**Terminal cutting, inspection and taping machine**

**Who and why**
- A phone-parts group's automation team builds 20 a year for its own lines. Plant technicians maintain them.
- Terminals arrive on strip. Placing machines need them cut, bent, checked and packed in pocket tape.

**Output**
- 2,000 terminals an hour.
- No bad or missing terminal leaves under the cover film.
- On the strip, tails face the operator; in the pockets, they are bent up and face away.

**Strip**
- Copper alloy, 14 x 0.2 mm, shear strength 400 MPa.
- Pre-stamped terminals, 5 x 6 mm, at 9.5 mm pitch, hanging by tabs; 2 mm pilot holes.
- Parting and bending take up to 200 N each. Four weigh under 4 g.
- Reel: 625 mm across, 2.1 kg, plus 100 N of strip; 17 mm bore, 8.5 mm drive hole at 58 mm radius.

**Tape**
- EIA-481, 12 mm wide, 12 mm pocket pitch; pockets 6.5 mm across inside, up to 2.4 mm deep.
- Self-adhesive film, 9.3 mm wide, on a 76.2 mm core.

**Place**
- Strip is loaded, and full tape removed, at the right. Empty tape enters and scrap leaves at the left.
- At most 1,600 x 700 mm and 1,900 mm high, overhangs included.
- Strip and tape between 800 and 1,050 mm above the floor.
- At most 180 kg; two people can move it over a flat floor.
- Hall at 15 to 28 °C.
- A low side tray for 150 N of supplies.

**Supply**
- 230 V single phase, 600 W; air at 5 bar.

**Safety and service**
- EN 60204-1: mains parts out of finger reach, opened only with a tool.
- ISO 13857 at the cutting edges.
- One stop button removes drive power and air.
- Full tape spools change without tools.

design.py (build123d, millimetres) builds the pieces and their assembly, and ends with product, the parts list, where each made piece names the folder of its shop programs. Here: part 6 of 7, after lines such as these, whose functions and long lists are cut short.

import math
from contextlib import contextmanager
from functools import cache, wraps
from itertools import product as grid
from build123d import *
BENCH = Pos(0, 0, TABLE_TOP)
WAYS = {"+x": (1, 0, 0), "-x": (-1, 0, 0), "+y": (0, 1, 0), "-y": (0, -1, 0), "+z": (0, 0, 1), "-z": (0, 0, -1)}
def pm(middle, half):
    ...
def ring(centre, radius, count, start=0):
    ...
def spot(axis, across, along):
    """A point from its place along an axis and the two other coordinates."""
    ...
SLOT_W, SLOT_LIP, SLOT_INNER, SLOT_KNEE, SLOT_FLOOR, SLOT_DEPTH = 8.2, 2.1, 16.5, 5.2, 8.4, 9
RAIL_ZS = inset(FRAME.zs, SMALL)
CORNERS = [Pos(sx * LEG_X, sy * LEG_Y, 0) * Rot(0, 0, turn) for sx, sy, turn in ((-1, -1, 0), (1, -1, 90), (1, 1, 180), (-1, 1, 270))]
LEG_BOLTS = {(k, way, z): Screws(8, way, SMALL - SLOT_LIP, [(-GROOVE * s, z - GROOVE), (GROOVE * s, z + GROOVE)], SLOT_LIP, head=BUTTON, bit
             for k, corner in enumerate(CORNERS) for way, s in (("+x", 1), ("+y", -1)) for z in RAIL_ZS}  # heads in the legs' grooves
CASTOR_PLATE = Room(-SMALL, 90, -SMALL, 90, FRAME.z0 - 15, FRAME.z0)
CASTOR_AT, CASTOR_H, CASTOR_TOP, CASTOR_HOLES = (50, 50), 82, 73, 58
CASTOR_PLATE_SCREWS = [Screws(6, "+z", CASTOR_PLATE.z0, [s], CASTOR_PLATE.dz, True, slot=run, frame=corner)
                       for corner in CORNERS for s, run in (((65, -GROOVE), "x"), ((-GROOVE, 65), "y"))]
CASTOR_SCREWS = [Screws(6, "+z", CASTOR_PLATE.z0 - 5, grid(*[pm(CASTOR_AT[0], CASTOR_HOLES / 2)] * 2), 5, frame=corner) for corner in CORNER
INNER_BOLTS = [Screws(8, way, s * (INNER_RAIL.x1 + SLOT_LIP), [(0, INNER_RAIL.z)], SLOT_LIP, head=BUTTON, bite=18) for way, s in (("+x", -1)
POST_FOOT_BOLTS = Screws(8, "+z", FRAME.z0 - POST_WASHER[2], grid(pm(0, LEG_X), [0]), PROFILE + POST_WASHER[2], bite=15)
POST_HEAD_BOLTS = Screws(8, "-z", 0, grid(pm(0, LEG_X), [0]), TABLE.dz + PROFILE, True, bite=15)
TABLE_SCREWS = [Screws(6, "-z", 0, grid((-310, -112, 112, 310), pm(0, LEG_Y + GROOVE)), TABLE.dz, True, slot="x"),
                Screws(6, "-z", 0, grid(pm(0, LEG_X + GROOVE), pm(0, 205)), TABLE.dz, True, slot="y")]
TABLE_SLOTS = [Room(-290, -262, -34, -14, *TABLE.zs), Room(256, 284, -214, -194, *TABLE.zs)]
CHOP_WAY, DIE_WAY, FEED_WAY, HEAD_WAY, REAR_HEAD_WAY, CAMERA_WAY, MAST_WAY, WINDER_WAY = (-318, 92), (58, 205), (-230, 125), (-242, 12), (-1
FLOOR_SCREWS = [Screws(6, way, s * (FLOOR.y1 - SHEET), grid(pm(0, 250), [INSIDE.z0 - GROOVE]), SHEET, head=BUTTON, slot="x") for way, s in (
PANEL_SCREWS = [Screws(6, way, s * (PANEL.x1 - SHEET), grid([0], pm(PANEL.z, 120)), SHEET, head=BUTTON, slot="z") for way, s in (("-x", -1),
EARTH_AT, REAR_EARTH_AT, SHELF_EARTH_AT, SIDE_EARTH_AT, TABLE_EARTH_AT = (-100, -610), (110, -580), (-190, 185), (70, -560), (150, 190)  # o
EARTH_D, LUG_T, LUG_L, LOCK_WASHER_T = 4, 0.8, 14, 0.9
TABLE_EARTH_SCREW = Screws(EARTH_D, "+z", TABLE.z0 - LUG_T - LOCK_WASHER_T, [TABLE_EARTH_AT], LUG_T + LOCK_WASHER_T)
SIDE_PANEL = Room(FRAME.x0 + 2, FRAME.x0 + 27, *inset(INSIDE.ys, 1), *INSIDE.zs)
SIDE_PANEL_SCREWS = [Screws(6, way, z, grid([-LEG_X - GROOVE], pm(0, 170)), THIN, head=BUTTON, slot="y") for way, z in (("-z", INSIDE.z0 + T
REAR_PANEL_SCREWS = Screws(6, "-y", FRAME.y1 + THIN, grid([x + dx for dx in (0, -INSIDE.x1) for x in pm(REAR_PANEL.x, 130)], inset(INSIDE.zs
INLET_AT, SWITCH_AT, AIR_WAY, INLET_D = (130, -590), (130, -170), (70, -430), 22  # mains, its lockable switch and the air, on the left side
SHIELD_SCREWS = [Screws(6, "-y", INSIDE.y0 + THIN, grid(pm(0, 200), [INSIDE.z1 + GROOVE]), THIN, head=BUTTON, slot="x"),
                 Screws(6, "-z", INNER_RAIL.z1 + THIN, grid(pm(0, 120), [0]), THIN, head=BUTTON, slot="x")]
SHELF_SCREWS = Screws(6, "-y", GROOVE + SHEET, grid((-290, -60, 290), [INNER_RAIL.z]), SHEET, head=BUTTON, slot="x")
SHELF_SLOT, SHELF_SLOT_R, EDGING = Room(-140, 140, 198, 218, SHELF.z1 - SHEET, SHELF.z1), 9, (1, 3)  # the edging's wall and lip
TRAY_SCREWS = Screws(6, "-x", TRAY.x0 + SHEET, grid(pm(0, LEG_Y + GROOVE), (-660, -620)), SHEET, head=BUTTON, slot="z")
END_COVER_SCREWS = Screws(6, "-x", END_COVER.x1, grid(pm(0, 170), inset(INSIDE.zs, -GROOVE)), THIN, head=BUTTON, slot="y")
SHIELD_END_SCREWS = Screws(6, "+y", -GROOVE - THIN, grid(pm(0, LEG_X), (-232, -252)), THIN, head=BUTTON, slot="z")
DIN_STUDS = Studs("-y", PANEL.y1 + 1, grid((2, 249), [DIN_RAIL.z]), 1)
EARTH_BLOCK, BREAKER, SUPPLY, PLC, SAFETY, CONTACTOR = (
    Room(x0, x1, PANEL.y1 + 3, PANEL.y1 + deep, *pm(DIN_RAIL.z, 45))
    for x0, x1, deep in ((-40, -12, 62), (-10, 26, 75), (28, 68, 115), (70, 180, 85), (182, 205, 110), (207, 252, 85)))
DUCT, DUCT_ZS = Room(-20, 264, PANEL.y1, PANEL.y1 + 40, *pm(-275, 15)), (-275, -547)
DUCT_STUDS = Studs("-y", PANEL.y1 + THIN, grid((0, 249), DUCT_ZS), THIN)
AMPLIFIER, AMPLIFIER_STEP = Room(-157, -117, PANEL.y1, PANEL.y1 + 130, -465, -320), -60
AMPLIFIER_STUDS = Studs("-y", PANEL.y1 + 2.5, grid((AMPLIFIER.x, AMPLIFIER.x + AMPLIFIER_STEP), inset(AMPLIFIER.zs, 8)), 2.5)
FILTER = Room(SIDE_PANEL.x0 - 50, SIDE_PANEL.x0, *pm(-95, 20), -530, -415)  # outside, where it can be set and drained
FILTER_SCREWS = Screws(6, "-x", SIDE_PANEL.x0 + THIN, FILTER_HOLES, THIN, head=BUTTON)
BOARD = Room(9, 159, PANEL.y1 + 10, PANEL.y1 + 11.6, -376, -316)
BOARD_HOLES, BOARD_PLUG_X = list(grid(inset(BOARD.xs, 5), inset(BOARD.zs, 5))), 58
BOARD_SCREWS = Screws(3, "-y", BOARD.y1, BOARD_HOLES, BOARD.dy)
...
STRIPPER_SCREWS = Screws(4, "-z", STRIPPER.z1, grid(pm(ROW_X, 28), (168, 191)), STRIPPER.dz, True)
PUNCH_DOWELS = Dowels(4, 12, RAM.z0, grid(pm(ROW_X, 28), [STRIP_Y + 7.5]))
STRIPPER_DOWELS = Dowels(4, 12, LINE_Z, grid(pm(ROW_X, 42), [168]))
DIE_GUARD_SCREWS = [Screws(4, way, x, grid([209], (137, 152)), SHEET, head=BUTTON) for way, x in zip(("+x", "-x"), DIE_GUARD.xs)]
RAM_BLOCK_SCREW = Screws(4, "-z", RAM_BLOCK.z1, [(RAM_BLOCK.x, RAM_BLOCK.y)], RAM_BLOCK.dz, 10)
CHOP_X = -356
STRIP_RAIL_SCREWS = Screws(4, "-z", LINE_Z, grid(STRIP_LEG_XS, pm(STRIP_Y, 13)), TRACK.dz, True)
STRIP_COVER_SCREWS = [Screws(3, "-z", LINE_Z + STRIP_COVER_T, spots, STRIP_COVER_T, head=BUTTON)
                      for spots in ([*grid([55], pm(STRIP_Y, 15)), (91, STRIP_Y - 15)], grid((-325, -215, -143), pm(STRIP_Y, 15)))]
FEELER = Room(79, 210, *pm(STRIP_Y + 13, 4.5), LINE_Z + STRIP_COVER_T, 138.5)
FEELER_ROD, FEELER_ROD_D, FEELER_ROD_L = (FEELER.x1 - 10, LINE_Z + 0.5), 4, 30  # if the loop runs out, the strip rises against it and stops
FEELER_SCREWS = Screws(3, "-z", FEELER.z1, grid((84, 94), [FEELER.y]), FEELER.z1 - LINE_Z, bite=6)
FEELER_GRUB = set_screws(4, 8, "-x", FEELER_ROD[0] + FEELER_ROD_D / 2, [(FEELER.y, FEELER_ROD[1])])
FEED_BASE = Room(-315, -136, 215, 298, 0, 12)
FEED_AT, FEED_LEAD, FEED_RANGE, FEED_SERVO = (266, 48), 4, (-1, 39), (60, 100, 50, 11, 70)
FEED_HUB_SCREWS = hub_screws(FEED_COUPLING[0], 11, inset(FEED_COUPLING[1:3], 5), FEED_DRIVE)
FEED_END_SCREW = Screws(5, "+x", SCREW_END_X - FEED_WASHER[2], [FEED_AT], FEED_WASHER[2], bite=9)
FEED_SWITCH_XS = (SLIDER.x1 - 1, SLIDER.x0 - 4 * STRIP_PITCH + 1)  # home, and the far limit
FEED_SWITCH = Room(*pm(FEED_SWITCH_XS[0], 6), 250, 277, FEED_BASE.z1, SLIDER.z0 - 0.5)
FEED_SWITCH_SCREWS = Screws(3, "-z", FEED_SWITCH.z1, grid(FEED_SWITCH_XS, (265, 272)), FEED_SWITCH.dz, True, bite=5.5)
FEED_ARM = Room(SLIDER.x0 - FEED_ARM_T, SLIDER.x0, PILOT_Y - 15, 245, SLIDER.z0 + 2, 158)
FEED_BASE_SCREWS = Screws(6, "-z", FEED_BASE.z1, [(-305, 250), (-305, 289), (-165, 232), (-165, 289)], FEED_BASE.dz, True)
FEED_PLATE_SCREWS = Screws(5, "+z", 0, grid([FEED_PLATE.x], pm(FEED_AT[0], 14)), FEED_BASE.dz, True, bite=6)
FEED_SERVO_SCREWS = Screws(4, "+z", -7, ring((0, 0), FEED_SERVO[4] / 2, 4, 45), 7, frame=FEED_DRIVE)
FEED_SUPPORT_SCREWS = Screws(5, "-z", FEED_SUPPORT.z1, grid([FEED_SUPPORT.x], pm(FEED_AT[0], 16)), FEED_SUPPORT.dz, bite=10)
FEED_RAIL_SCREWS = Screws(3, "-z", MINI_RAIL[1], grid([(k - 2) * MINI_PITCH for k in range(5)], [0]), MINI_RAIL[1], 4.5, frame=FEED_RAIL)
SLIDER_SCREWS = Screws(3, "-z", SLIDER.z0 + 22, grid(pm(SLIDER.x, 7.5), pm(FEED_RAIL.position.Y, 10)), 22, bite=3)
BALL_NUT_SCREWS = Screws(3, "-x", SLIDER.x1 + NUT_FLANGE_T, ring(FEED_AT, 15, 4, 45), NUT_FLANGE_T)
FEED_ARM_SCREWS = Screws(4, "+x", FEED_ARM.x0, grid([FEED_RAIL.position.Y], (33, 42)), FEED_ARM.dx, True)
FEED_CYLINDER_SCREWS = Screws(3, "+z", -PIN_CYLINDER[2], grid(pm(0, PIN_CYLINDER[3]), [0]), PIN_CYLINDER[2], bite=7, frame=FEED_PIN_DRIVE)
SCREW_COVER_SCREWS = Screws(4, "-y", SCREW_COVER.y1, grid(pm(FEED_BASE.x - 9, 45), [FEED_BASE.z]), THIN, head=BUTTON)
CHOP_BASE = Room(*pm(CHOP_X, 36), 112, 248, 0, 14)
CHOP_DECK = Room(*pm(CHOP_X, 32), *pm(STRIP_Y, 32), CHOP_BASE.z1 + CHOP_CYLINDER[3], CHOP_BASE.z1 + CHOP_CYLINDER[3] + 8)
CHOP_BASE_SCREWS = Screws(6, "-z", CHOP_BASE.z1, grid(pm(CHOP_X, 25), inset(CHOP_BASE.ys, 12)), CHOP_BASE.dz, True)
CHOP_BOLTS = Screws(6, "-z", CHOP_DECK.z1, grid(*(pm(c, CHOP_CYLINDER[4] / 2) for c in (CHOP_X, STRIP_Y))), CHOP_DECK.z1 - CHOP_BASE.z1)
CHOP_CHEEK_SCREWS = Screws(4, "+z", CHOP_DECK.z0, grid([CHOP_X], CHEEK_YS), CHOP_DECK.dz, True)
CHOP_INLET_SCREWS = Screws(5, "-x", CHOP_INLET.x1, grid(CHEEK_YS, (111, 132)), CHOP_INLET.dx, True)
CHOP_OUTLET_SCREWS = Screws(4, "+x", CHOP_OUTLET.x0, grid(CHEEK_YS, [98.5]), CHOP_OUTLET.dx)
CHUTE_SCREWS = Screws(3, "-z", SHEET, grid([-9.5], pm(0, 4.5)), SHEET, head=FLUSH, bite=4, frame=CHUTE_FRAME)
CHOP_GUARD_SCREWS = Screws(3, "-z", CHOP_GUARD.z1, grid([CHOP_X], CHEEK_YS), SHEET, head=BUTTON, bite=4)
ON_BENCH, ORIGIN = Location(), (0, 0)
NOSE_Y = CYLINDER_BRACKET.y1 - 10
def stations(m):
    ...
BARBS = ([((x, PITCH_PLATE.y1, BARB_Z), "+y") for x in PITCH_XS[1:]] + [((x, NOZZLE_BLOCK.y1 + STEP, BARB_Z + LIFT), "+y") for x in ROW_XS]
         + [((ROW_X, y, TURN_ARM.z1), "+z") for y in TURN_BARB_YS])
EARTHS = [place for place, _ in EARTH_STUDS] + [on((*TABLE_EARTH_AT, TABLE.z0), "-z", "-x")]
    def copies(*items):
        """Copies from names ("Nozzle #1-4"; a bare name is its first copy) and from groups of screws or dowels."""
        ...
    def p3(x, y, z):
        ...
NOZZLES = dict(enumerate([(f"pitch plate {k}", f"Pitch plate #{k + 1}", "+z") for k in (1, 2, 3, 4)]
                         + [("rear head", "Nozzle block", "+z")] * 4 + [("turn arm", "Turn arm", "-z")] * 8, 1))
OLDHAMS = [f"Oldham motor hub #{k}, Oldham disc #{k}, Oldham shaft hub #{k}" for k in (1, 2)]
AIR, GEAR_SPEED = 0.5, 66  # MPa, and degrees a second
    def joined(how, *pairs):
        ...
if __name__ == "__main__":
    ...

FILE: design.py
    joins = [
        # Pins and bearing rings also get retaining compound. The support's own lock nut holds the ball screw in its ring
        *joined("press", ("Bearing 6003 inner #1-2", "Reel shaft"), ("Bearing 6003 outer #1-2", "Reel support"), ("Bearing 6003 inner #3-4", "Winder shaft"),
                ("Bearing 6003 outer #3-4", "Winder support"), ("Bearing 6801 inner #1-2", "Index shaft"), ("Bearing 6801 outer #1-2", "Index bearing seat"),
                ("Bearing 6801 inner #3", "Turn shaft"), ("Bearing 6801 outer #3", "Upper plate"), ("Drive pin", "Drive dog"),
                ("Standoff #1-4, Earth stud", "Electrical panel"),
                ("Earth stud #2", "Rear panel"), ("Earth stud #3", "Rear panel #2"), ("Earth stud #5", "Side panel"), ("Clinch nut M5 #1-4", "Box shell"),
                ("Earth stud #6, Clinch nut M4 #17", "Bulkhead"), ("Earth stud #7", "Switch cover"),
                ("Panel stud #1-16", "Electrical panel"), ("Clinch nut M4 #1-12, Earth stud #4", "Shelf"), ("Clinch nut M4 #13-14", "Box left side"), ("Clinch nut M4 #15-16", "Box right side"),
                *[(f"Pitch pin #{k}, Pitch bush #{2 * k - 1}-{2 * k}", f"Pitch plate #{k}") for k in range(1, 6)], *[(f"Pitch pin #{k}", f"Pitch link #{k}") for k in range(1, 5)],
                *[(f"Keeper pin #{k}", holder) for k, (_, holder, _) in NOZZLES.items()], ("Turn dog", "Turn shaft"), ("Guide post #1-2", "Die plate"),
                ((TRANSFER_DOWELS, LIFT_DOWELS, DIE_DOWELS), "Table"), (NEST_DOWELS, "Upper plate"), (STRIPPER_DOWELS, "Die plate"), (PUNCH_DOWELS, "Punch, Ram"),
                ("Pilot pin #1-2", "Punch"), ("Feed bush", "Feed arm"), ("Screw support ring, Feed stop #1-2", "Ball screw")),
        *joined("clamp", ("Reducer output, Index shaft", "Index coupling"), ("Feed servo shaft, Ball screw", "Feed coupling"), ("Index servo shaft", "Reducer input"),
                ("Rod clamp #1-2", "Camera rod"), ("Rod clamp #3", "Film rod")),
        *joined("snap", ("Earth block, Breaker, Power supply, PLC, Safety relay, Contactor", "DIN rail")),
        *joined("snap", ("Shaft circlip", "Reel shaft"), ("Shaft circlip #2", "Winder shaft")),
        *joined("weld", ("Box left side, Box right side", "Box shell")),  # TIG, along the outside corners
        *joined("glue", ("Ram bush #1-2", "Ram")),  # retaining compound, cured on the guide posts
        *joined("glue", ("Light tube", "Light plate"))]

    # ------------------------------------------------------------ order of assembly
    def put(items, way=None, travel=60, **more):
        names = copies(items)
        return [{"put": names, **({"from": WAYS.get(way, way), "travel": travel} if way else {}), **more}]

    def moved(items, *path):
        return put(items, path=path)

    def normal(seat):
        return [round(v, 6) for v in Plane(seat).z_dir]

    def fit(*groups):
        return [step for item in groups for g in (item if isinstance(item, (list, tuple)) else [item])
                for step in put(g, tuple(normal(g.seats(0)[0])), g.length + g.sink + 2)]

    def fit_inside(groups, *way_out):
        """Screws that are brought to their holes from the side, one by one."""
        return [s for g in groups for name in g.names for s in moved(name.replace("-", " #"), [v * (g.length + 2) for v in normal(g.seats(0)[0])], *way_out)]

    def fit_castor(group, corner):
        middle = (BENCH * corner * Pos(*CASTOR_AT, CASTOR_PLATE.z0 - group.grip)).position
        return [s for name, seat in zip(group.names, group.seats(0)) for s in put([name.replace("-", " #")], path=[(0, 0, -group.length - 2), list((seat.position - middle) * 2)])]

    def fit_rail(group, covered, blocks, shift):
        """A guide rail's screws: the blocks are pushed aside for those that they cover."""
        step = fit(group)[0]
        return [{**step, "put": [name for k, name in enumerate(group.names) if k not in covered]},
                {**step, "put": [group.names[k] for k in covered], "aside": {block: shift for block in copies(blocks)}}]

    def nuts(*groups):
        return [{"put": [name], "from": normal(seat), "travel": 10, "turn": {"at": list(seat.position), "axis": normal(seat), "angle": 90}}
                for item in groups for g in (item if isinstance(item, (list, tuple)) else [item]) if g.slot for name, seat in zip(g.nuts, g.seats(g.grip + SLOT_LIP))]

    def mount(items, way, *groups, travel=60):
        return nuts(*groups) + put(items, way, travel) + fit(*groups)

    def aside(name, *steps):
        return [{"group": name, "steps": [s for part in steps for s in part]}]

    def rails(level, way):
        names = [f"Long rail #{2 * level + 1}", f"Side rail #{2 * level + 1}", f"Long rail #{2 * level + 2}", f"Side rail #{2 * level + 2}"]
        z = RAIL_ZS[level]
        return [s for k, name in enumerate(names) for s in aside(f"rail {level}{k}", put(name), fit(LEG_BOLTS[k, "+x", z], LEG_BOLTS[(k + 1) % 4, "+y", z])) + put(f"@rail {level}{k}", way, 70)]

    def bearings(kind, numbers, way):
        return [s for k in numbers for s in put(f"Bearing {kind} inner #{k}, Bearing {kind} outer #{k}", way, 30)]

    def earth(k, side):
        return put(f"Earth stud #{k}", tuple(-v for v in WAYS[side]), 15) + [s for name in ("lug", "washer", "nut") for s in put(f"Earth {name} #{k}", side, 15)]

    def spool(name, discs, core, centre):
        return aside(name, put(core), put(f"{discs} #1", "-y"), put(f"{discs} #2", "+y"), fit(SPOOL_SCREWS[centre]))

    def nozzles(first, last, way, keeper_way):
        return put(f"Nozzle spring #{first}-{last}", way, 20) + put(f"Nozzle #{first}-{last}", way, 20) + put(f"Keeper pin #{first}-{last}", keeper_way, 15)

    order = [
        *put("Leg #1-4"), *rails(0, "-z"),
        *mount("Castor plate #1-4", "-z", CASTOR_PLATE_SCREWS), *put("Castor #1-4", "-z"), *[s for g, corner in zip(CASTOR_SCREWS, CORNERS) for s in fit_castor(g, corner)], *mount("Floor panel", "+z", FLOOR_SCREWS),
        *aside("inner rail", put("Inner rail"), fit(INNER_BOLTS)),
        *aside("panel", put("Electrical panel"), put("Standoff #1-4, Panel stud #1-16", "-y", 20), earth(1, "+y"), mount("Valve board", "+y", BOARD_SCREWS), mount("DIN rail", "+y", DIN_STUDS),
               put("Earth block, Breaker, Power supply, PLC, Safety relay, Contactor", "+y"), mount("Panel duct #1-2", "+y", DUCT_STUDS),
               mount("Index amplifier, Feed amplifier", "+y", AMPLIFIER_STUDS), mount("Port guard #1-2", "+y", PORT_GUARD_STUDS)),
        *put("Post washer #1-2", "-z", 10), *mount("Inner post #1-2", "+z", POST_FOOT_BOLTS), *nuts(PANEL_SCREWS), *put("@panel", "+z", 700), *fit_inside(PANEL_SCREWS, (0, -60, 0)), *put("@inner rail", "+z", 200), *rails(1, "+z"),
        *aside("shelf", put("Shelf"), put("Clinch nut M4 #1-12", "-z", 10), earth(4, "+z"), put("Slot edging", "+z", 10), mount("Vision computer", "+z", COMPUTER_SCREWS),
               mount("Valve manifold #1-2", "+z", MANIFOLD_SCREWS), mount("Vacuum manifold", "+z", VACUUM_SCREWS), mount("Vacuum ejector", "+z", EJECTOR_SCREWS)),
        *mount("Drip shield", "+z", SHIELD_SCREWS, travel=220),
        *nuts(SHIELD_END_SCREWS), *put("Shield end", "+x"), *put("Shield end #2", "-x"), *fit(SHIELD_END_SCREWS),
        *aside("side panel", put("Side panel"), earth(5, "+x"), put("Side grommet", "-x", 10), put("Mains inlet", "-x"), put("Main switch, Main switch handle", "-x"),
               put("Panel nut #1-2", "+x", 50), mount("Air filter", "-x", FILTER_SCREWS)),
        *mount("@side panel", "-x", SIDE_PANEL_SCREWS),
        *aside("switch cover", put("Switch cover"), earth(7, "-x")),
        *nuts(SWITCH_COVER_SCREWS), *put("@switch cover", "+x", 90), *fit_inside(SWITCH_COVER_SCREWS, (40, 0, 0), (0, 0, -150), (0, 280, 0)),
        *aside("bulkhead", put("Bulkhead"), put("Clinch nut M4 #17", "-z", 10), earth(6, "-x")),
        *nuts(BULKHEAD_SCREWS), *mount("@bulkhead", "+y", BULKHEAD_STUDS, travel=280), *fit_inside(BULKHEAD_SCREWS[:1], (0, 0, 60), (40, 0, 0), (0, 80, 0)),
        *nuts(SHELF_SCREWS), *moved("@shelf", (0, 0, 35), (0, 280, 0)), *fit(SHELF_SCREWS, BULKHEAD_SCREWS[1]), *mount("End cover", "+x", END_COVER_SCREWS), *mount("Side tray", "+x", TRAY_SCREWS),

        *aside("die frame", put("Die wall"), mount("Die cheek #1-2", "-y", DIE_WALL_SCREWS)),
        *aside("lift joint", put("Lift joint"), put("Lift nut", "-z", 20)), *aside("lift cylinder", put("Lift cylinder, Lift cylinder rod"), put("@lift joint", "+z", 20)),
        *aside("lift", put("Lift base"), mount("Ball bush #1-2", "-z", BUSH_SCREWS), mount("@lift cylinder", "-z", LIFT_CYLINDER_SCREWS)),
        *aside("turn shaft", put("Turn shaft"), put("Turn dog", "+x", 20)),
        *aside("lower plate", put("Lower plate"), mount("Lift rod #1-2", "-z", LIFT_ROD_SCREWS),
               mount("Vane actuator, Vane actuator shaft", "-z", VANE_SCREWS), mount("@turn shaft", "+z", TURN_GRUBS[0]),
               mount("Turn stop", "+z", TURN_STOP_SCREWS), put("Shock absorber #3-4", "-y", 30), put("Absorber nut #3-4", "-y", 30)),
        *aside("table", put("Table"), put((TRANSFER_DOWELS, DIE_DOWELS), "+z", 15), put(LIFT_DOWELS, "-z", 15),
               mount("@die frame", "+z", DIE_FOOT_SCREWS), mount("@lift", "-z", LIFT_BASE_SCREWS), mount("Winder arm", "+z", WINDER_FOOT_SCREWS),
               put("Earth lug #8", "-z", 15), mount("Earth washer #8", "-z", TABLE_EARTH_SCREW),
               mount("@lower plate", "+z", LIFT_JOINT_SCREW, travel=200)),
        *mount("@table", "+z", TABLE_SCREWS, POST_HEAD_BOLTS, travel=200),

        *aside("upper plate", put("Upper plate"), bearings(6801, [3], "-z"), put(NEST_DOWELS, "+z", 15), mount("Nest", "+z", NEST_SCREWS)),
        *aside("turn arm", put("Turn arm"), fit(ROW_PLUGS, END_PLUGS), nozzles(9, 12, "+z", "-y"), nozzles(13, 16, "+z", "+y"), put("Barb #9-10", "+z", 10)),
        *put("Plate spacer #1-4", "+z"), *mount("@upper plate", "+z", SPACER_SCREWS), *mount("@turn arm", "+z", TURN_GRUBS[1]),

        *aside("die plate", put("Die plate"), mount("Guide post #1-2", "+z", DIE_POST_GRUBS), put(STRIPPER_DOWELS, "+z", 15), mount("Stripper", "+z", STRIPPER_SCREWS)),
        *mount("@die plate", "+z", DIE_PLATE_SCREWS, travel=110),
        *aside("punch", put("Punch"), put("Pilot pin #1-2", "+z", 30), put(PUNCH_DOWELS, "+z", 15)), *aside("ram", put("Ram"), put("Ram bush #1-2", "-z", 30)),
        # The ram stands on the posts until its bushes have cured; it is then lifted off, and goes on the cylinder's rod.
        *aside("die head", put("Die top plate"), mount("Die cylinder, Die cylinder rod", "+z", DIE_CYLINDER_SCREWS), mount("@ram", "-z", RAM_SCREW), mount("@punch", "-z", PUNCH_SCREWS)),
        *mount("@die head", "+z", DIE_TOP_SCREWS, travel=80),

        *aside("slideway", put("Chopper deck"), mount("Chopper cheek #1-2", "+z", CHOP_CHEEK_SCREWS), mount("Chopper inlet", "+x", CHOP_INLET_SCREWS)),
        *aside("chopper", put("Chopper base"), put("Chopper cylinder, Chopper cylinder rod", "+z"), put("Blade stud", "+z"), put("Chopper blade", "+z", 20), mount("@slideway", "+z", CHOP_BOLTS),
               mount("Chopper outlet", "-x", CHOP_OUTLET_SCREWS), mount("Scrap chute", "+z", CHUTE_SCREWS), mount("Chopper guard", "+z", CHOP_GUARD_SCREWS)),

        *mount("@chopper", "+z", CHOP_BASE_SCREWS), *mount("Rail support #1-3", "+z", SUPPORT_SCREWS[1]),
        *mount("Inlet rail, Feed rail", "+z", STRIP_RAIL_SCREWS), *put("Fibre head #2", "-z", 15), *mount("Inlet cover, Feed cover", "+z", STRIP_COVER_SCREWS),
        *aside("feed pin", put("Pin cylinder #2, Pin cylinder rod #2"), put("Feed pin", "-z", 15)),
        *aside("feed arm", put("Feed arm"), put("Feed bush", "-z", 20), mount("@feed pin", "+z", FEED_CYLINDER_SCREWS)),
        *aside("feed screw", put("Ball screw, Ball nut"), mount("Feed slider", "-x", BALL_NUT_SCREWS, travel=90), put("Feed stop", "+x"), put("Feed stop #2", "-x", 20),
               mount("Feed washer", "-x", FEED_END_SCREW, travel=10), put("Screw support, Screw support ring", "+x"), put("Feed coupling", "+x", 20)),
        *aside("feeder", put("Feed base"), mount("Feed switch #1-2", "+z", FEED_SWITCH_SCREWS), put("Feed guide rail, Feed guide block", "+z"), fit_rail(FEED_RAIL_SCREWS, (2, 3), "Feed guide block", (-38, 0, 0)),
               mount("@feed screw", "+z", FEED_SUPPORT_SCREWS, SLIDER_SCREWS), mount("Feed motor plate", "+x", FEED_PLATE_SCREWS),
               mount("Feed servo, Feed servo shaft", "+x", FEED_SERVO_SCREWS, FEED_HUB_SCREWS), mount("@feed arm", "-x", FEED_ARM_SCREWS)),
        *moved("@feeder", (0, 0, 20), (0, 160, 0)), *fit(FEED_BASE_SCREWS), *mount("Screw cover", "+y", SCREW_COVER_SCREWS), *mount("Die guard", "-y", DIE_GUARD_SCREWS),
        *mount("Ram block", "+z", RAM_BLOCK_SCREW),

        *aside("transfer", put("Transfer base"), mount("Upright #1-2", "+z", UPRIGHT_SCREWS), mount("Transfer stiffener", "+x", TRANSFER_STIFFENER_SCREWS),
               mount("Rail plate", "+x", RAIL_PLATE_SCREWS), put("Transfer rail, Transfer block #1-2", "+x"),
               fit_rail(TRANSFER_RAIL_SCREWS, (0, 1, 3, 4), "Transfer block #1-2", (0, STEP / 2, 0)), mount("Carriage", "+x", CARRIAGE_SCREWS),
               mount("Absorber seat #1-2", "+x", SHOCK_SEAT_SCREWS), put("Shock absorber", "-y", 30), put("Shock absorber #2", "+y", 30),
               put("Absorber nut", "-y", 30), put("Absorber nut #2", "+y", 30),
               mount("Transfer duct", "-y", TRANSFER_DUCT_SCREWS), mount("Cylinder bracket", "+z", CYLINDER_BRACKET_SCREWS), put("Transfer cylinder, Transfer cylinder rod", "-y"),
               put("Nose nut", "+y", 30), put("Transfer joint", "+y", 20), mount("Carriage lug", "+y", LUG_SCREWS), put("Joint nut", "+y", 12),
               mount("Slide body #1-2, Slide table #1-2", "+x", SLIDE_SCREWS)),
        *mount("@transfer", "+z", TRANSFER_BASE_SCREWS, travel=300),
        *aside("index seat", put("Index bearing seat"), bearings(6801, [1, 2], "+y"), put("Index shaft", "+y", 100), mount("Pin wheel", "+y", PIN_WHEEL_SCREWS), put("Index coupling", "-y", 20)),
        *aside("index motor", put("Reducer seat"), mount("Reducer, Reducer input, Reducer output", "-y", REDUCER_SCREWS), mount("Index servo, Index servo shaft", "-y", INDEX_SERVO_SCREWS, INPUT_HUB_SCREW)),
        *aside("index", put("Index base"), put("@index seat", "+z"), mount("@index motor", "-y", INDEX_SEAT_SCREWS, INDEX_HUB_SCREWS)),
        *mount("@index", "+z", INDEX_BASE_SCREWS), *mount("Motor guard", "+z", GUARD_SCREWS), *mount("Track support #1-3", "+z", SUPPORT_SCREWS[0]),
        *aside("press", put("Wheel seat"), put("Guide wheel", "-y"), put("Wheel axle", "-y"), put("Press link", "-y"), put("Press shaft", "-y"), put("Film wheel", "-y"), put("Wheel axle #2", "-y")),
        *aside("track", put("Tape track"), put("Fibre head", "-z", 15), mount("Reject box", "+y", REJECT_SCREWS), mount("Outlet guide", "+x", OUTLET_SCREWS),
               mount("@press", "+z", WHEEL_SEAT_SCREWS), put("Press spring", "+z"), mount("Spring washer", "+z", PRESS_SCREW)),
        *moved("@track", (0, 0, 30), (170, 0, 0), (0, 0, 100)), *fit(TRACK_SCREWS),
        *moved("Inlet hold down", (0, 0, 10), (-130, 0, 0)), *moved("Outlet hold down", (0, 0, 3), (80, 0, 0)), *mount("Load hold down, Camera hold down", "+z", HOLD_DOWN_SCREWS, travel=20),
        *aside("rear head", put("Head bar #2"), mount("Nozzle block", "-z", LIMIT_SCREWS[1]), nozzles(5, 8, "-z", "-y"), put("Barb #5-8", "+y", 10),
               mount("Head plate #2", "-x", HEAD_BAR_SCREWS[1]), mount("Head rib #3-4", "+z", RIB_SCREWS[1]), mount("Tube comb #2", "+y", COMB_SCREWS[1])),
        *[s for k in range(5) for s in aside(f"plate {k}", put(f"Pitch plate #{k + 1}"), put(f"Pitch bush #{2 * k + 1}-{2 * k + 2}", "+x", 15),
                                             nozzles(k, k, "-z", "-y") + put(f"Barb #{k}", "+y", 10) if k else [])],
        *aside("pitch unit", put("Limit block"), put("Pitch rod #1-2", "+x", 20), mount("@plate 0", "+x", ANCHOR_SCREW, travel=70), *[put(f"@plate {k}", "+x", 70) for k in (1, 2, 3, 4)],
               *[put(f"Pitch link #{k}", "+x", 70) for k in (2, 4, 1, 3)], put("Pitch pin #1-5", "+z", 15), put("Limit block #2", "+x", 20),
               mount("Pin cylinder, Pin cylinder rod", "+x", PITCH_CYLINDER_SCREWS), mount("Head bar", "+z", LIMIT_SCREWS[0]), mount("Head plate", "-x", HEAD_BAR_SCREWS[0]),
               mount("Head rib #1-2", "+z", RIB_SCREWS[0]), mount("Tube comb", "+y", COMB_SCREWS[0])),
        *mount("@rear head", "+x", HEAD_PLATE_SCREWS[1]), *moved("@pitch unit", (1, 0, 0), (0, 0, 25), (60, 0, 0)), *fit(HEAD_PLATE_SCREWS[0]),

        *mount("Rod stand #1-2", "+z", STAND_SCREWS), *mount("Camera rod, Film rod", "+z", STAND_GRUBS),
        *aside("light", put("Light plate"), mount("Ring light", "-z", LIGHT_SCREWS), put("Light tube", "-z", 100), mount("Rod clamp", "+z", CLAMP_UNDER_SCREWS[0])),
        *aside("camera", put("Camera plate"), mount("Camera", "-y", CAMERA_SCREWS), put("Lens", "-z", 10), mount("Camera arm", "+z", CAMERA_PLATE_SCREWS), mount("Rod clamp #2", "+z", CLAMP_UNDER_SCREWS[1])),
        *mount("@light", "+z", CLAMP_SCREWS[0], travel=200), *mount("@camera", "+z", CLAMP_SCREWS[1]),
        *mount("Rod clamp #3", "+z", CLAMP_SCREWS[2], travel=70), *mount("Film arm", "-y", FILM_ARM_SCREWS), *put("Film axle", "-y", 30), *put("Clamp knob", "+y", 30),
        *spool("film spool", "Film disc", "Film core", FILM_AT),
        *[s for name in ("Pressure ring #3", "Friction disc #4", "@film spool", "Friction disc #3", "Limit plate", "Clamp nut #2") for s in put(name, "-y", 80)], *fit(RING_GRUBS[2]),

        *spool("winder spool", "Winder disc", "Spool core", WINDER_AT),
        *aside("winder bearing", put("Winder support"), bearings(6003, [4, 3], "-y"), put("Winder shaft", "-y", 130), put("Shaft circlip #2", "+y", 100),
               mount(OLDHAMS[1], "-y", WINDER_GRUBS[1], travel=20), mount("Winder bridge", "-y", WINDER_BRIDGE_SCREWS[1])),
        *mount("@winder bearing", "+y", WINDER_BRIDGE_SCREWS[0]), *mount("Gear motor #2, Gear motor shaft #2", "-y", WINDER_MOTOR_SCREWS, WINDER_GRUBS[0]),
        *mount("Pressure ring", "+y", RING_GRUBS[0], travel=80),
        *aside("sliding ring", put("Pressure ring #2"), fit(RING_GRUBS[1])),
        *[s for name in ("Friction disc", "@winder spool", "Friction disc #2", "@sliding ring", "Slip spring", "Clamp nut") for s in put(name, "+y", 80)],

        *aside("reel arm", put("Reel arm"), fit(REEL_ARM_BOLT)),
        *aside("reel bearing", put("Reel support"), bearings(6003, [2, 1], "-y"), put("Reel shaft", "-y", 100), put("Shaft circlip", "+y", 80), mount(OLDHAMS[0], "-y", REEL_GRUBS[1], travel=20)),
        *aside("dog", put("Drive dog"), put("Drive pin", "+y", 20)),
        *aside("sensing rod", put("Insulating bush"), mount("Sensing rod", "-y", SENSE_SCREW)),
        *aside("mast", put("Mast"), mount("Mast foot", "-z", MAST_BOLTS), mount("Mast stiffener", "-y", MAST_STIFFENER_SCREWS), mount("@sensing rod", "-y", SENSE_BUSH_SCREWS),
               put("@reel arm", "+z", 280), mount("Arm gusset", "+y", GUSSET_SCREWS), mount("Monitor bar", "-y", MONITOR_BAR_SCREWS), mount("Monitor plate", "-y", MONITOR_PLATE_SCREWS)),
        *mount("@mast", "-y", MAST_FOOT_SCREWS, travel=30),
        *put("Reel block", "+z"), *mount("@reel bearing", "+y", REEL_SUPPORT_SCREWS), *mount("Reel motor plate", "-y", REEL_PLATE_SCREWS),
        *mount("Gear motor, Gear motor shaft", "-y", REEL_MOTOR_SCREWS, REEL_GRUBS[0]), *mount("Reel cover", "+z", REEL_COVER_SCREWS, travel=110), *mount("Monitor, Monitor screen", "-y", VESA_SCREWS),
        *mount("@dog", "+y", DOG_GRUB, travel=70), *put("Strip reel", "+y", 70), *mount("Lock collar", "+y", LOCK_GRUB),
        *mount("Guide bracket", "+y", GUIDE_BRACKET_SCREWS), *aside("guide", put("Guide plate"), mount("Guide spacer #1-7", "+y", GUIDE_SCREWS[1])),
        *aside("rear guide", put("Rear guide plate"), put("Loop washer", "-y", 10), put("Loop washer #2", "+y", 10), mount("Loop rod", "-y", LOOP_SCREW)),
        *mount("@guide", "+y", GUIDE_SCREWS[0]), *mount("@rear guide", "+y", GUIDE_SCREWS[2]),
        *aside("feeler", put("Insulating block"), mount("Contact rod", "-y", FEELER_GRUB, travel=20)), *mount("@feeler", "+z", FEELER_SCREWS),

        *mount("Post flange", "+z", FLANGE_SCREWS[0]), *mount("Post", "+z", FLANGE_GRUBS[0]),
        *aside("left side", put("Box left side"), put("Clinch nut M4 #13-14", "-y", 10)), *aside("right side", put("Box right side"), put("Clinch nut M4 #15-16", "-y", 10)),
        *aside("box", put("Box shell"), put("Clinch nut M5 #1-4", "+z", 10), put("Grommet", "-z", 10), put("@left side", "-x"), put("@right side", "+x"),
               put("Stop button, Stop button head", "-x"), put("Reset button, Reset button cap", "-x"), put("Panel nut #3-4", "+x", 50),
               mount("Post flange #2", "-z", FLANGE_SCREWS[1]), mount("Box back", "+y", BOX_BACK_SCREWS)),
        *mount("@box", "+z", FLANGE_GRUBS[1]),
        *[s for k in (1, 2) for s in aside(f"rear panel {k}", put(f"Rear panel #{k}"), earth(k + 1, "-y"))],
        *nuts(REAR_PANEL_SCREWS), *put("@rear panel 1", "+y"), *put("@rear panel 2", "+y"), *fit(REAR_PANEL_SCREWS)]

    # ------------------------------------------------------------ wiring
    # Rails:  230 V, 10 A: mains inlet, main switch, breaker, then the 24 V supply, the monitor and, through the contactor, both servo amplifiers and the PLC's motor relays.
    #         The cabinet's mains terminals are finger-safe, and all lie in the closed bay behind the electrical panel; the units on the shelf take 24 V only.
    #         Four panels, bulkhead, switch cover, shelf and table each have a wire to their own way of the earth block; so has 0 V.
    #         24 V, 5 A: supply to PLC (0.6 A), safety relay (0.1 A), vision computer (1.7 A) and vacuum valves (0.3 A).
    #         24 V behind the safety relay's three contacts: contactor coil (0.2 A); dump valve (0.1 A); valve board (0.8 A), whose fuse feeds the PLC's first output group.
    #         Air, 0.5 MPa: filter with dump valve, two manifolds, 4 mm tubes, 6 mm to the die. Nine valves work the cylinders and the vane, the tenth the ejector; the transfer's is a 5/3.
    #         Vacuum: ejector, vacuum manifold; a valve for each front nozzle, one for the rear head, and one for each row of the turn arm.
    # Loads:  index servo 4.7 A peak and feed servo 6.9 A peak, each with its encoder: its amplifier, by a hybrid cable; pulses from the PLC. Neither has a brake.
    #         reel and winder motors, 0.2 A each: the PLC's motor relays, by a three-core cable with earth.
    #         eleven valve coils and the ring light: PLC outputs switch their plus, through the valve board with its diodes; a fault to earth blows the fuse and moves nothing.
    #         vacuum valves and their switches: PLC outputs and inputs, by one multicore.
    #         the switches of all nine air drives, each on its own lead, the feed's home and limit switches, fibre heads,
    #         loop rod, contact rod and sensing rod: PLC inputs, by sensor cables; the strip leads back to 0 V through die and table.
    #         camera: the vision computer, by USB; touch monitor: a mains lead, a video lead and a USB lead; commands and verdicts go to the PLC by a data cable.
    #         stop button: two channels to the safety relay, which drops contactor, valves and dump valve, and signals the PLC; the reset button closes it again.
    POWER, SIGNAL, TUBE, EARTH = "black rubber", "grey plastic", "clear", "green plastic"

    def cable(d, finish, *route):
        """Straight runs between corners on the bench, bent to three diameters. After a body's name the corners ride on it; the span before hangs free."""
        runs, through = [("frame", [])], []
        for item in route:
            runs.append((item, [])) if isinstance(item, str) else runs[-1][1].append(Vector(*item))
        for body, points in runs:
            legs = [b - a for a, b in zip(points, points[1:])]
            needs = [0, *(3 * d * math.tan(math.radians(a.get_angle(b)) / 2) + 1 for a, b in zip(legs, legs[1:])), 0]
            marks = [(points[0], legs[0])]
            for corner, a, b, before, need, after in zip(points[1:], legs, legs[1:], needs, needs[1:], needs[2:]):
                back = need * min(1, 0.96 * a.length / (before + need), 0.96 * b.length / (need + after))
                marks += [(corner - a.normalized() * back, a), (corner + b.normalized() * back, b)]
            through += [[body, [round(v, 1) for v in p3(*point)], [round(v, 3) for v in way.normalized()]] for point, way in marks + [(points[-1], legs[-1])]]
        return {"d": d, "finish": finish, "through": through}

    LOFT, SLOT_Y, DUCT_Y = -55, SHELF_SLOT.y, DUCT.y

    def top(unit, dx=0):
        return [(unit.x + dx, unit.y1 - 9, z) for z in (unit.z1 - 16, unit.z1 + 30)]

    def under(unit, dx=0):
        return [(unit.x + dx, unit.y1 - 9, z) for z in (unit.z0 + 16, DUCT_ZS[1])] + [(unit.x + dx, DUCT_Y, DUCT_ZS[1])]

    def rise(start, x, z=LOFT):
        """From a unit on the panel up through the shelf."""
        return [*start, (x, SLOT_Y, start[-1][2]), (x, SLOT_Y, z)]

    def way(hole, z, dx=0, dy=0, low=LOFT):
        """Up through the table."""
        return [(hole[0] + dx, hole[1] + dy, low), (hole[0] + dx, hole[1] + dy, z)]

    def valve(station, port, z=LOFT):
        x = stations(MANIFOLD)[station % 5] + station // 5 * MANIFOLD_STEP
        return [(x, MANIFOLD.y + 45 - 12 * port, h) for h in (MANIFOLD.z1 + 28, z)]

    def amplifier(k, z):
        return [(AMPLIFIER.x + k * AMPLIFIER_STEP, AMPLIFIER.y1 + dy, z) for dy in (0, 45)]

    def board(end, dz=0):
        """At the plug for the inputs (-1) or for the outputs (1)."""
        return [(BOARD.x + end * BOARD_PLUG_X, BOARD.y1 + dy, BOARD.z + dz) for dy in (7, 60)]

    def computer(dx):
        return [(COMPUTER.x + dx, COMPUTER.y + 50, z) for z in (COMPUTER.z1, LOFT - 30)]

    def plc(k, row=0):
        return [(x, y + 5 * row, z) for x, y, z in rise(top(PLC, 48 - 8 * k), 120 - 8 * k, LOFT - 25)]

    def lug(k):
        return [tuple((BENCH.inverse() * EARTHS[k] * Pos(LUG_L + out, 0, 2)).position) for out in (25, 0)]

    def earthed(k, y, z):
        """Into one way of the earth block, from a point behind it: five ways below, five above."""
        x, end = EARTH_BLOCK.x + 5.2 * (k % 5 - 2), (top if k > 4 else under)(EARTH_BLOCK)[0]
        return [(x, y, z), (x, end[1], z), (x, *end[1:])]

    def vacuum(station, branch=0, top=LOFT - 15):
        return [(stations(VACUUM)[station], VACUUM.y + 50 - 5 * branch, z) for z in (VACUUM.z1 + 28, top)]

    def to_front(k, start):
        """Up behind the transfer, side by side; from the table the lines arch free to the carriage and the front head."""
        return [*start, (HEAD_WAY[0] + 60, 135, LOFT), *way(HEAD_WAY, 15, (k % 4 - 1.5) * 4.5, (k // 4 - 1) * 4.5)]

    def to_rear(k, start):
        """Up under the middle of the rear head's travel."""
        return [*start, *way(REAR_HEAD_WAY, 15, *(*ring(ORIGIN, 4.5, 5), ORIGIN)[k], start[-1][2])]

    def comb(k, head=0):
        y, z = COMB_HOLES[k]
        return [(x, y + head * STEP, z + head * LIFT) for x in (TUBE_COMB.x0 - 10, TUBE_COMB.x1 + 4)]

    def onto_barb(k, out, run, drop):
        """Slanting down behind a head's barb, and round onto it."""
        (x, y, z), _ = BARBS[k]
        return [(x - run, y + out, z + drop), (x, y + out, z), (x, y + 6, z)]

    mains, switch = (SIDE_PANEL.x0 + 25, *INLET_AT), (SIDE_PANEL.x0 + 45, *SWITCH_AT)
    winder_motor = (WINDER_DRIVE * Pos(0, GEAR_OFFSET, -GEAR_L - 15)).position
    cables = [
        cable(8, POWER, *[(x, mains[1] - 5, z) for x, z in ((mains[0], mains[2]), (-345, mains[2]), (-345, switch[2]), (switch[0], switch[2]))]),
        cable(8, POWER, *[(x, switch[1] + 5, z) for x, z in ((switch[0], switch[2]), (-345, switch[2]), (-345, -580), (BREAKER.x, -580))], (BREAKER.x, BREAKER.y1 - 9, -580), under(BREAKER)[0]),
        cable(3, EARTH, (mains[0], mains[1] + 4, mains[2] - 5), *earthed(0, mains[1] + 4, mains[2] - 5)),
        cable(3, EARTH, *lug(0)[::-1], (lug(0)[0][0], 110, EARTH_AT[1]), *earthed(1, 110, EARTH_AT[1])),
        *[cable(3, EARTH, *lug(k)[::-1], (lug(k)[0][0], 200, z), *earthed(way_k, 200, z)) for k, way_k, z in ((1, 3, -605), (2, 2, -600))],
        cable(3, EARTH, *lug(4)[::-1], (-385, lug(4)[0][1], SIDE_EARTH_AT[1]), (-385, 160, -490), (-70, 160, -490), (-70, 160, -400), *earthed(5, 160, -400)),
        cable(3, EARTH, *lug(5)[::-1], *earthed(4, *lug(5)[0][1:])),
        cable(3, EARTH, *lug(6)[::-1], (-345, lug(6)[0][1], -160), (-345, 160, -300), *earthed(6, 160, -300)),
        *[cable(3, EARTH, *lug(k)[::-1], *above, (x, SLOT_Y, z), (x, SLOT_Y, -390), *earthed(way_k, SLOT_Y, -390))
          for k, way_k, x, z, above in ((3, 7, -128, -185, [(-140, SHELF_EARTH_AT[1], -185)]), (7, 8, 60, LOFT, []))],
        cable(3, EARTH, top(SUPPLY, 12)[0], (SUPPLY.x + 12, SUPPLY.y1 - 9, -385), *earthed(9, SUPPLY.y1 - 9, -385)),

        *[cable(6, POWER, *top(BREAKER, dx), *top(unit)[::-1]) for dx, unit in ((-8, SUPPLY), (8, CONTACTOR))],
        *[cable(6, POWER, *under(CONTACTOR, 12 * k)[:2], (CONTACTOR.x + 12 * k, 188, DUCT_ZS[1]), (amplifier(k, 0)[1][0], 188, DUCT_ZS[1]), *amplifier(k, -435)[::-1]) for k in (0, 1)],
        cable(6, POWER, *under(CONTACTOR, -12), *under(PLC, 30)[::-1]),
        *[cable(4, SIGNAL, *under(SUPPLY, dx), *under(unit)[::-1]) for dx, unit in ((-8, PLC), (8, SAFETY))],
        cable(4, SIGNAL, *top(SAFETY, 8), *top(CONTACTOR, 14)[::-1]),
        cable(3, SIGNAL, *under(SAFETY, -7), *under(PLC, 40)[::-1]),
        cable(4, SIGNAL, *top(SAFETY, -8), (SAFETY.x - 8, 100, BOARD.z - 20), *board(-1, -20)[::-1]),
        cable(8, SIGNAL, top(PLC, -45)[0], (PLC.x - 45, PLC.y1 - 9, BOARD.z), *board(-1)[::-1]),
        cable(4, SIGNAL, *rise(top(SUPPLY, -12), -120, LOFT - 30), *computer(55)[::-1]),
        cable(4, SIGNAL, *rise(top(PLC, -52), -112, LOFT - 30), *computer(40)[::-1]),
        *[cable(5, SIGNAL, *top(PLC, 8 * k - 38), (PLC.x - 38 + 8 * k, 188, PLC.z1 + 30), *amplifier(k, PLC.z1 + 30)[::-1]) for k in (0, 1)],
        *[cable(6, SIGNAL, *rise(board(1, 16 * k - 12), 95 + 12 * k, -178), (MANIFOLD.x + k * 87, SLOT_Y - 30, -178), (MANIFOLD.x + k * 87, MANIFOLD.y1 + 25, -178)) for k in (0, 1)],
        cable(8, SIGNAL, *rise(top(PLC, -20), -60, -178), (VACUUM.x, SLOT_Y - 30, -178), (VACUUM.x, VACUUM.y1 + 25, -178)),
        cable(3, SIGNAL, *under(SAFETY, 7)[:2], (SAFETY.x + 7, 175, DUCT_ZS[1]), (-375, 175, DUCT_ZS[1]), *[(x, y, AIR_WAY[1] + 5.5) for x, y in
              ((-375, 175), (-375, AIR_WAY[0]), (FILTER.x, AIR_WAY[0]), (FILTER.x, FILTER.y1))]),
        *[cable(5, SIGNAL, *rise(top(SAFETY, dx), 124 + dx), (POST_AT[0] + dx, SLOT_Y, LOFT), *way(POST_AT, button[1], dx), (BOX.x0 + 80, *button), (BOX.x0 + 40, *button))
          for dx, button in ((-3, BOX_SIDE_HOLE), (3, RESET_AT))],

        cable(7, POWER, *amplifier(0, -350), (-92, 188, -350), (-92, SLOT_Y, -290), (-92, SLOT_Y, LOFT), (INDEX_AT[0], SLOT_Y - 20, LOFT), *way((INDEX_AT[0], TABLE_SLOTS[1].y), 32),
              (INDEX_AT[0], -252, 32), (INDEX_AT[0], -252, INDEX_AT[1] - INDEX_SERVO[0] / 2)),
        cable(7, POWER, *amplifier(1, -350), (-80, 188, -350), (-80, SLOT_Y, -290), (-80, SLOT_Y, LOFT - 15), *way(DIE_WAY, FEED_AT[1], 3, -4, LOFT - 15), (DIE_WAY[0] + 3, *FEED_AT),
              (FEED_BASE.x1 + FEED_SERVO[1], *FEED_AT)),
        cable(6, POWER, *plc(0), *way(MAST_WAY, 30, 3, 3, LOFT - 25), (MAST.x0 - 6, 128, 70), (MAST.x0 - 6, 128, GUSSET.z1), (MAST.x0 - 6, 150, GUSSET.z1 + 22), (490, 150, 512),
              (490, 30, 512), (REEL_AT[0], 30, 495), (REEL_AT[0], 30, REEL_AT[1] + GEAR_OFFSET - 34.5)),
        cable(6, POWER, *plc(1), *way(WINDER_WAY, 20, low=LOFT - 25), (400, WINDER_YS[1] + 7, 22), (520, WINDER_YS[1] + 7, 125), (565, WINDER_YS[1] + 7, 108),
              (winder_motor.X, winder_motor.Y, 120), (winder_motor.X, winder_motor.Y, winder_motor.Z - 34.5)),
        *[cable(d, POWER, *start, *way(MAST_WAY, 30, -4, dy, start[-1][2]), (MAST.x0 - 7, 112 + dy, 80), (MAST.x0 - 7, 112 + dy, z), (MONITOR.x - 100, 100, z), (MONITOR.x - 100, MONITOR_PLATE.y0, z))
          for d, start, dy, z in ((4, computer(-5), -10, 578), (5, computer(25), -4, 586), (6, rise(top(BREAKER), 30), 4, 594))],
        cable(4, POWER, *computer(10), *way(CAMERA_WAY, CAMERA.z, low=LOFT - 30), (28, 90, CAMERA.z), (28, CAMERA.y, CAMERA.z), (CAMERA.x0, CAMERA.y, CAMERA.z)),
        cable(3, POWER, *rise(board(1, 20), 70), *way(CAMERA_WAY, 246, -5), (CAMERA_WAY[0] - 5, 45, 246), (CAMERA_AT[0], 35, 246), (CAMERA_AT[0], POCKET_Y + LIGHT_D / 2, 246)),
        cable(2, POWER, *plc(2), *way(CAMERA_WAY, 10, -3, -5, LOFT - 25), (TAPE_SENSOR_X, POCKET_Y, 10), (TAPE_SENSOR_X, POCKET_Y, TRACK.z0 - 9)),
        cable(2, POWER, *plc(3), *way(DIE_WAY, 10, -5, -5, LOFT - 25), (STRIP_SENSOR_X, STRIP_Y, 20), (STRIP_SENSOR_X, STRIP_Y, TRACK.z0 - 9)),
        cable(2, SIGNAL, *plc(4), *way(DIE_WAY, 20, 6, 4, LOFT - 25), (FEELER_ROD[0], 226, 30), (FEELER_ROD[0], 226, 156), (FEELER_ROD[0], FEELER.y0 - 2, 156),
              (FEELER_ROD[0], FEELER.y0 - 2, FEELER_ROD[1] + FEELER_ROD_D / 2)),
        cable(2, SIGNAL, *plc(5), *way(MAST_WAY, 24, 5, -5, LOFT - 25), (MAST_WAY[0] + 5, 38, 24), (SENSE_AT[0], 38, 24), (SENSE_AT[0], 38, SENSE_AT[1] - SENSE_D / 2)),
        cable(2, SIGNAL, *plc(5, 1), *way(MAST_WAY, 20, 10, 0, LOFT - 25), *[(x, GUIDE_YS[1] + 4, z) for x, z in ((MAST_WAY[0] + 10, 20), (MAST_WAY[0] + 10, 120), (LOOP_AT[0] - 30, 120))],
              *[spot("y", LOOP_AT, GUIDE_YS[1] + dy) for dy in (24, LOOP_WASHER[2] + LOOP_SCREW.d)]),
        *[cable(3, POWER, *plc(k, 1), (-200, 150, LOFT - 25), *way(CHOP_WAY, z, 5.5, 4 * k - 2, LOFT - 25), (FEED_BASE.x0 - 2.5, 120, z), (FEED_BASE.x0 - 2.5, 292, z), (x, 292, z), (x, FEED_SWITCH.y1, z))
          for k, (x, z) in enumerate(zip(FEED_SWITCH_XS, (20, 16)))],
        *[cable(3, SIGNAL, *plc(6 + k / 2)[:-1], *way(DIE_WAY, 14 - 4 * k, 3 * k, 6, LOFT - 25), (DIE_WAY[0] + 3 * k, 246, 14 - 4 * k), (20 + 4 * k, 246, 14 - 4 * k), (20 + 4 * k, 246, z),
                (ROW_X + 30, 246, z), (ROW_X + 30, STRIP_Y + DIE_CYLINDER[2] / 2, z)) for k, z in enumerate((236, 256))],
        *[cable(3, SIGNAL, *plc(7 + k / 2), (-200, 150, LOFT - 25), *way(CHOP_WAY, z, -5, 4 * k - 4, LOFT - 25), (CHOP_X - 20, CHOP_WAY[1], z), (CHOP_X - 20, STRIP_Y - 32, z))
          for k, z in enumerate((31, 46))],
        *[cable(3, SIGNAL, *plc(8 + k / 2), (30, LIFT_AT[1], LOFT - 25), (-10, LIFT_AT[1], z), (ROW_X + 20, LIFT_AT[1], z)) for k, z in enumerate((-55, -100))],
        *[cable(3, SIGNAL, *start, (HEAD_WAY[0] + 60, 135, LOFT - 25), *way(HEAD_WAY, 312, *off, LOFT - 25), (-205, NOSE_Y - back, 312), (RAIL_PLATE.x - 18, NOSE_Y - back, 312))
          for start, off, back in ((plc(9), (-11.5, 2), 26), (plc(9, 1), (-11.5, -2), 56), (plc(9.5), (11.5, 0), 86))],
        *[cable(3, SIGNAL, *start, "carriage", *[(SLIDE.x + dx, SLIDE.y1 + 2 + dy, z) for z in (196, SLIDE.z0 + 15)])
          for k, dx in enumerate((2.5, 6)) for start, dy in ((to_front(10 + 2 * k, plc(6 + k / 2, 1)), 0), (to_rear(4 + k, plc(7 + k / 2, 1)), STEP))],
        *[cable(3, SIGNAL, *to_front(11 + 4 * k, plc(8 + k / 2, 1)), "front head", *comb(hole), (-35, *COMB_HOLES[hole]), *[(x, y, PITCH_Z - 8.5) for y in (COMB_HOLES[hole][0], POCKET_Y + 12)])
          for k, (hole, x) in enumerate(((3, 0), (1, -12)))],
        *[cable(3, SIGNAL, *plc(2 + k / 2, 1), (-200, 150, LOFT - 25), *way(FEED_WAY, 140, 4 * k - 2, 5, LOFT - 25), "feeder", *[(FEED_ARM.x + dx, PILOT_Y + 10, FEED_ARM.z1 + dz) for dx in (30, 10)])
          for k, dz in enumerate((20, 8))],
        *[cable(3, SIGNAL, *plc(3 + k / 2, 1), (110, 130 + 4 * k, LOFT - 25), (85, 130 + 4 * k, LOFT - 25), "platform",
                *[(x, VANE_SWITCHES.y0 + 2.5, h) for x, h in ((ROW_X + 28 + 4 * k, -45), (ROW_X + 28 + 4 * k, z), (VANE_SWITCHES.x1, z))]) for k, z in enumerate(pm(VANE_SWITCHES.z, 5))],

        cable(8, TUBE, *[(x, y, AIR_WAY[1] - 4) for x, y in ((FILTER.x0 + 14, FILTER.y1), (FILTER.x0 + 14, AIR_WAY[0]), (-360, AIR_WAY[0]), (-360, SLOT_Y), (-40, SLOT_Y))],
              (-40, SLOT_Y, -140), *[(MANIFOLD.x0 + 12, y, z) for y, z in ((165, -140), (165, -203), (MANIFOLD.y1, -203))]),
        cable(8, TUBE, *[(x, y, -203) for x, y in ((MANIFOLD.x1 - 12, MANIFOLD.y1), (MANIFOLD.x1 - 12, 143), (MANIFOLD.x + MANIFOLD_STEP - 20, 143), (MANIFOLD.x + MANIFOLD_STEP - 20, MANIFOLD.y1))]),
        cable(4, TUBE, *[(x, y, -203) for x, y in ((MANIFOLD.x0 + 30, MANIFOLD.y0), (MANIFOLD.x0 + 30, 30), (VACUUM.x1 - 12, 30), (VACUUM.x1 - 12, VACUUM.y0))]),  # blow-off
        cable(4, TUBE, *valve(9, 0, -135), (EJECTOR.x1 - 8, EJECTOR.y, -135), (EJECTOR.x1 - 8, EJECTOR.y, EJECTOR.z1)),
        cable(6, TUBE, (EJECTOR.x0, EJECTOR.y, EJECTOR.z), (140, EJECTOR.y, EJECTOR.z), (140, 198, EJECTOR.z), (VACUUM.x1 - 12, 198, EJECTOR.z), (VACUUM.x1 - 12, VACUUM.y1, EJECTOR.z)),
        *[cable(6, TUBE, *valve(0, k), *way(DIE_WAY, 22, -4.5, 6 * k - 1), (DIE_WAY[0] - 4.5, 258, 22), (7 * k, 258, 22), (7 * k, 258, z), (ROW_X, 258, z), (ROW_X, STRIP_Y + DIE_CYLINDER[2] / 2 + 10, z))
          for k, z in enumerate((DIE_TOP.z1 + 9, DIE_TOP.z1 + DIE_CYLINDER[3] - 9))],
        *[cable(4, TUBE, *valve(1, k), (-200, 150, LOFT), *way(CHOP_WAY, z, 1, 5 * k - 2), (CHOP_WAY[0] + 1, 242, z), (CHOP_X, 242, z), (CHOP_X, STRIP_Y + 42, z))
          for k, z in enumerate((CHOP_BASE.z1 + 12, CHOP_DECK.z0 - 9))],
        *[cable(4, TUBE, *valve(2, k, -125), (ROW_X + 40, 140, -125), (ROW_X + 30, 140, z), (ROW_X, 140, z), (ROW_X, LIFT_AT[1] + 30, z))
          for k, z in enumerate((LIFT_BASE.z0 - 9, LIFT_BASE.z0 - LIFT_CYLINDER[3] + 9))],
        *[cable(4, TUBE, *valve(3, k, -100), (stations(MANIFOLD)[3], 152 + 5 * k, -100), (80, 152 + 5 * k, -100), "platform", (x, TURN_AT[1], -60), (x, TURN_AT[1], LOWER_PLATE.z0 - VANE_L - 10)) for k, x in enumerate(pm(ROW_X, 12))],
        *[cable(4, TUBE, *valve(4, k), (-200, 150, LOFT), *way(FEED_WAY, 140, 5 * k - 2), "feeder", (FEED_ARM.x + 30, PILOT_Y, z), (FEED_ARM.x + PIN_CYLINDER[1] / 2, PILOT_Y, z))
          for k, z in enumerate((FEED_ARM.z1 + 7, FEED_ARM.z1 + 22))],
        *[cable(4, TUBE, *valve(5, k), (HEAD_WAY[0] + 60, 135, LOFT), *way(HEAD_WAY, 312, 0, 22 * k - 11), (-205, y, 312), (RAIL_PLATE.x - 10, y, 312)) for k, y in enumerate((NOSE_Y - 105, NOSE_Y - 7))],
        *[cable(4, TUBE, *to_front(k, valve(6 + k // 2, k % 2)), "carriage", (SLIDE.x + 8, y, 196), (SLIDE.x + 8, y, SLIDE.z1 + 24), (SLIDE.x, port, SLIDE.z1 + 24), (SLIDE.x, port, SLIDE.z1 + 6))
          for k, (y, port) in enumerate(zip((-15, -10, -5, 0), (*pm(POCKET_Y, 11), *pm(NEST_Y, 11))))],
        *[cable(4, TUBE, *to_front(4 + k, valve(8, k)), "front head", *comb(hole), (x, *COMB_HOLES[hole]), (x, POCKET_Y + PIN_CYLINDER[0] / 2, PITCH_Z))
          for k, (x, hole) in enumerate(((2, 7), (-14, 5)))],
        *[cable(4, TUBE, *to_front(6 + k, vacuum(k)), "front head", *comb(6 - 2 * k), f"pitch plate {k + 1}", *onto_barb(k, 21, 10, 9.5)) for k in range(4)],
        *[cable(4, TUBE, *to_rear(k, vacuum(4, k)), "rear head", *comb(6 - 2 * k, 1), *onto_barb(4 + k, 29, 13, COMB_HOLES[0][1] - BARB_Z)) for k in range(4)],
        *[cable(4, TUBE, *vacuum(6 - k, top=-140), (stations(VACUUM)[6 - k], 170, -140),
                "platform", (x, y + 31, -40), (x, y + 31, 5 * k - 8), (x, y, 5 * k - 8), (x, y, 81 - 4.5 * k), (x, y + 28, 81 - 4.5 * k),
                "turn arm", (ROW_X, barb, TURN_ARM.z1 + 14), (ROW_X, barb, TURN_ARM.z1 + 6)) for k, ((x, y), barb) in enumerate(zip(TURN_TUBE_WAYS, TURN_BARB_YS))]]

    def stop(joint, value, pair):
        return {"joint": joint, "at": value, "between": copies(pair)}

    def stroke(joint, travel, pair):
        return [stop(joint, end, pair) for end in travel]

    def give(first, last, travel):
        return {f"nozzle {k}": travel for k in range(first, last + 1)}

    SHEARED, MET = LINE_Z - (PUNCH.z0 - PUNCH_L - DIE_CYLINDER[1]), LINE_Z - TIP_Z  # how far the punch, and the rear head, press on the turn arm's nozzles
    # One cycle, with a halt over the reject box. Feed pin or pilots always hold the strip; the reel tops up its loop; the spool takes up what was indexed, and then slips.
    BEATS = [(0.5, {"front lift": LIFT, "feed pin": PITCH_STROKE}),
             (1, {"feed": 4 * STRIP_PITCH, "transfer": STEP, "pitch": PITCH_STROKE, "index": 103, "film": -45, "guide wheel": -305, "press wheel": -305}),
             (0.5, {"turn lift": TURN_LIFT}),
             (0.4, {"cut": DIE_CYLINDER[1] - SHEARED, "chop": CHOP_CYLINDER[1], "front lift": 0, "rear lift": MET - LIFT}),
             (0.1, {"cut": DIE_CYLINDER[1], "rear lift": -LIFT, **give(5, 12, MET / 2), **give(13, 16, SHEARED)}),
             (0.5, {"feed pin": 0, "chop": 0, "front lift": LIFT, "rear lift": 0, **give(5, 12, 0)}),
             (0.5, {"feed": 0, "turn lift": 0, **give(13, 16, 0)}),
             (0.7, {"feed pin": PITCH_STROKE, "transfer": REJECT_STOP, "turn": 180}),
             (0.3, {"transfer": 0, "pitch": 0}),
             (0.5, {"cut": 0, "turn lift": TURN_LIFT}),
             (0.5, {"front lift": 0, "rear lift": -LIFT}),
             (0.5, {"rear lift": 0, "turn lift": 0})]
    show, run = [], 0
    for seconds, move in BEATS:
        run += seconds * GEAR_SPEED
        wound = min(run - BEATS[0][0] * GEAR_SPEED, round(math.degrees(4 * TAPE_PITCH / (CORE_D / 2))))
        show.append({"move": {**move, "reel": min(run, 198), "winder": run, "winder slip": wound - run}, "seconds": seconds})
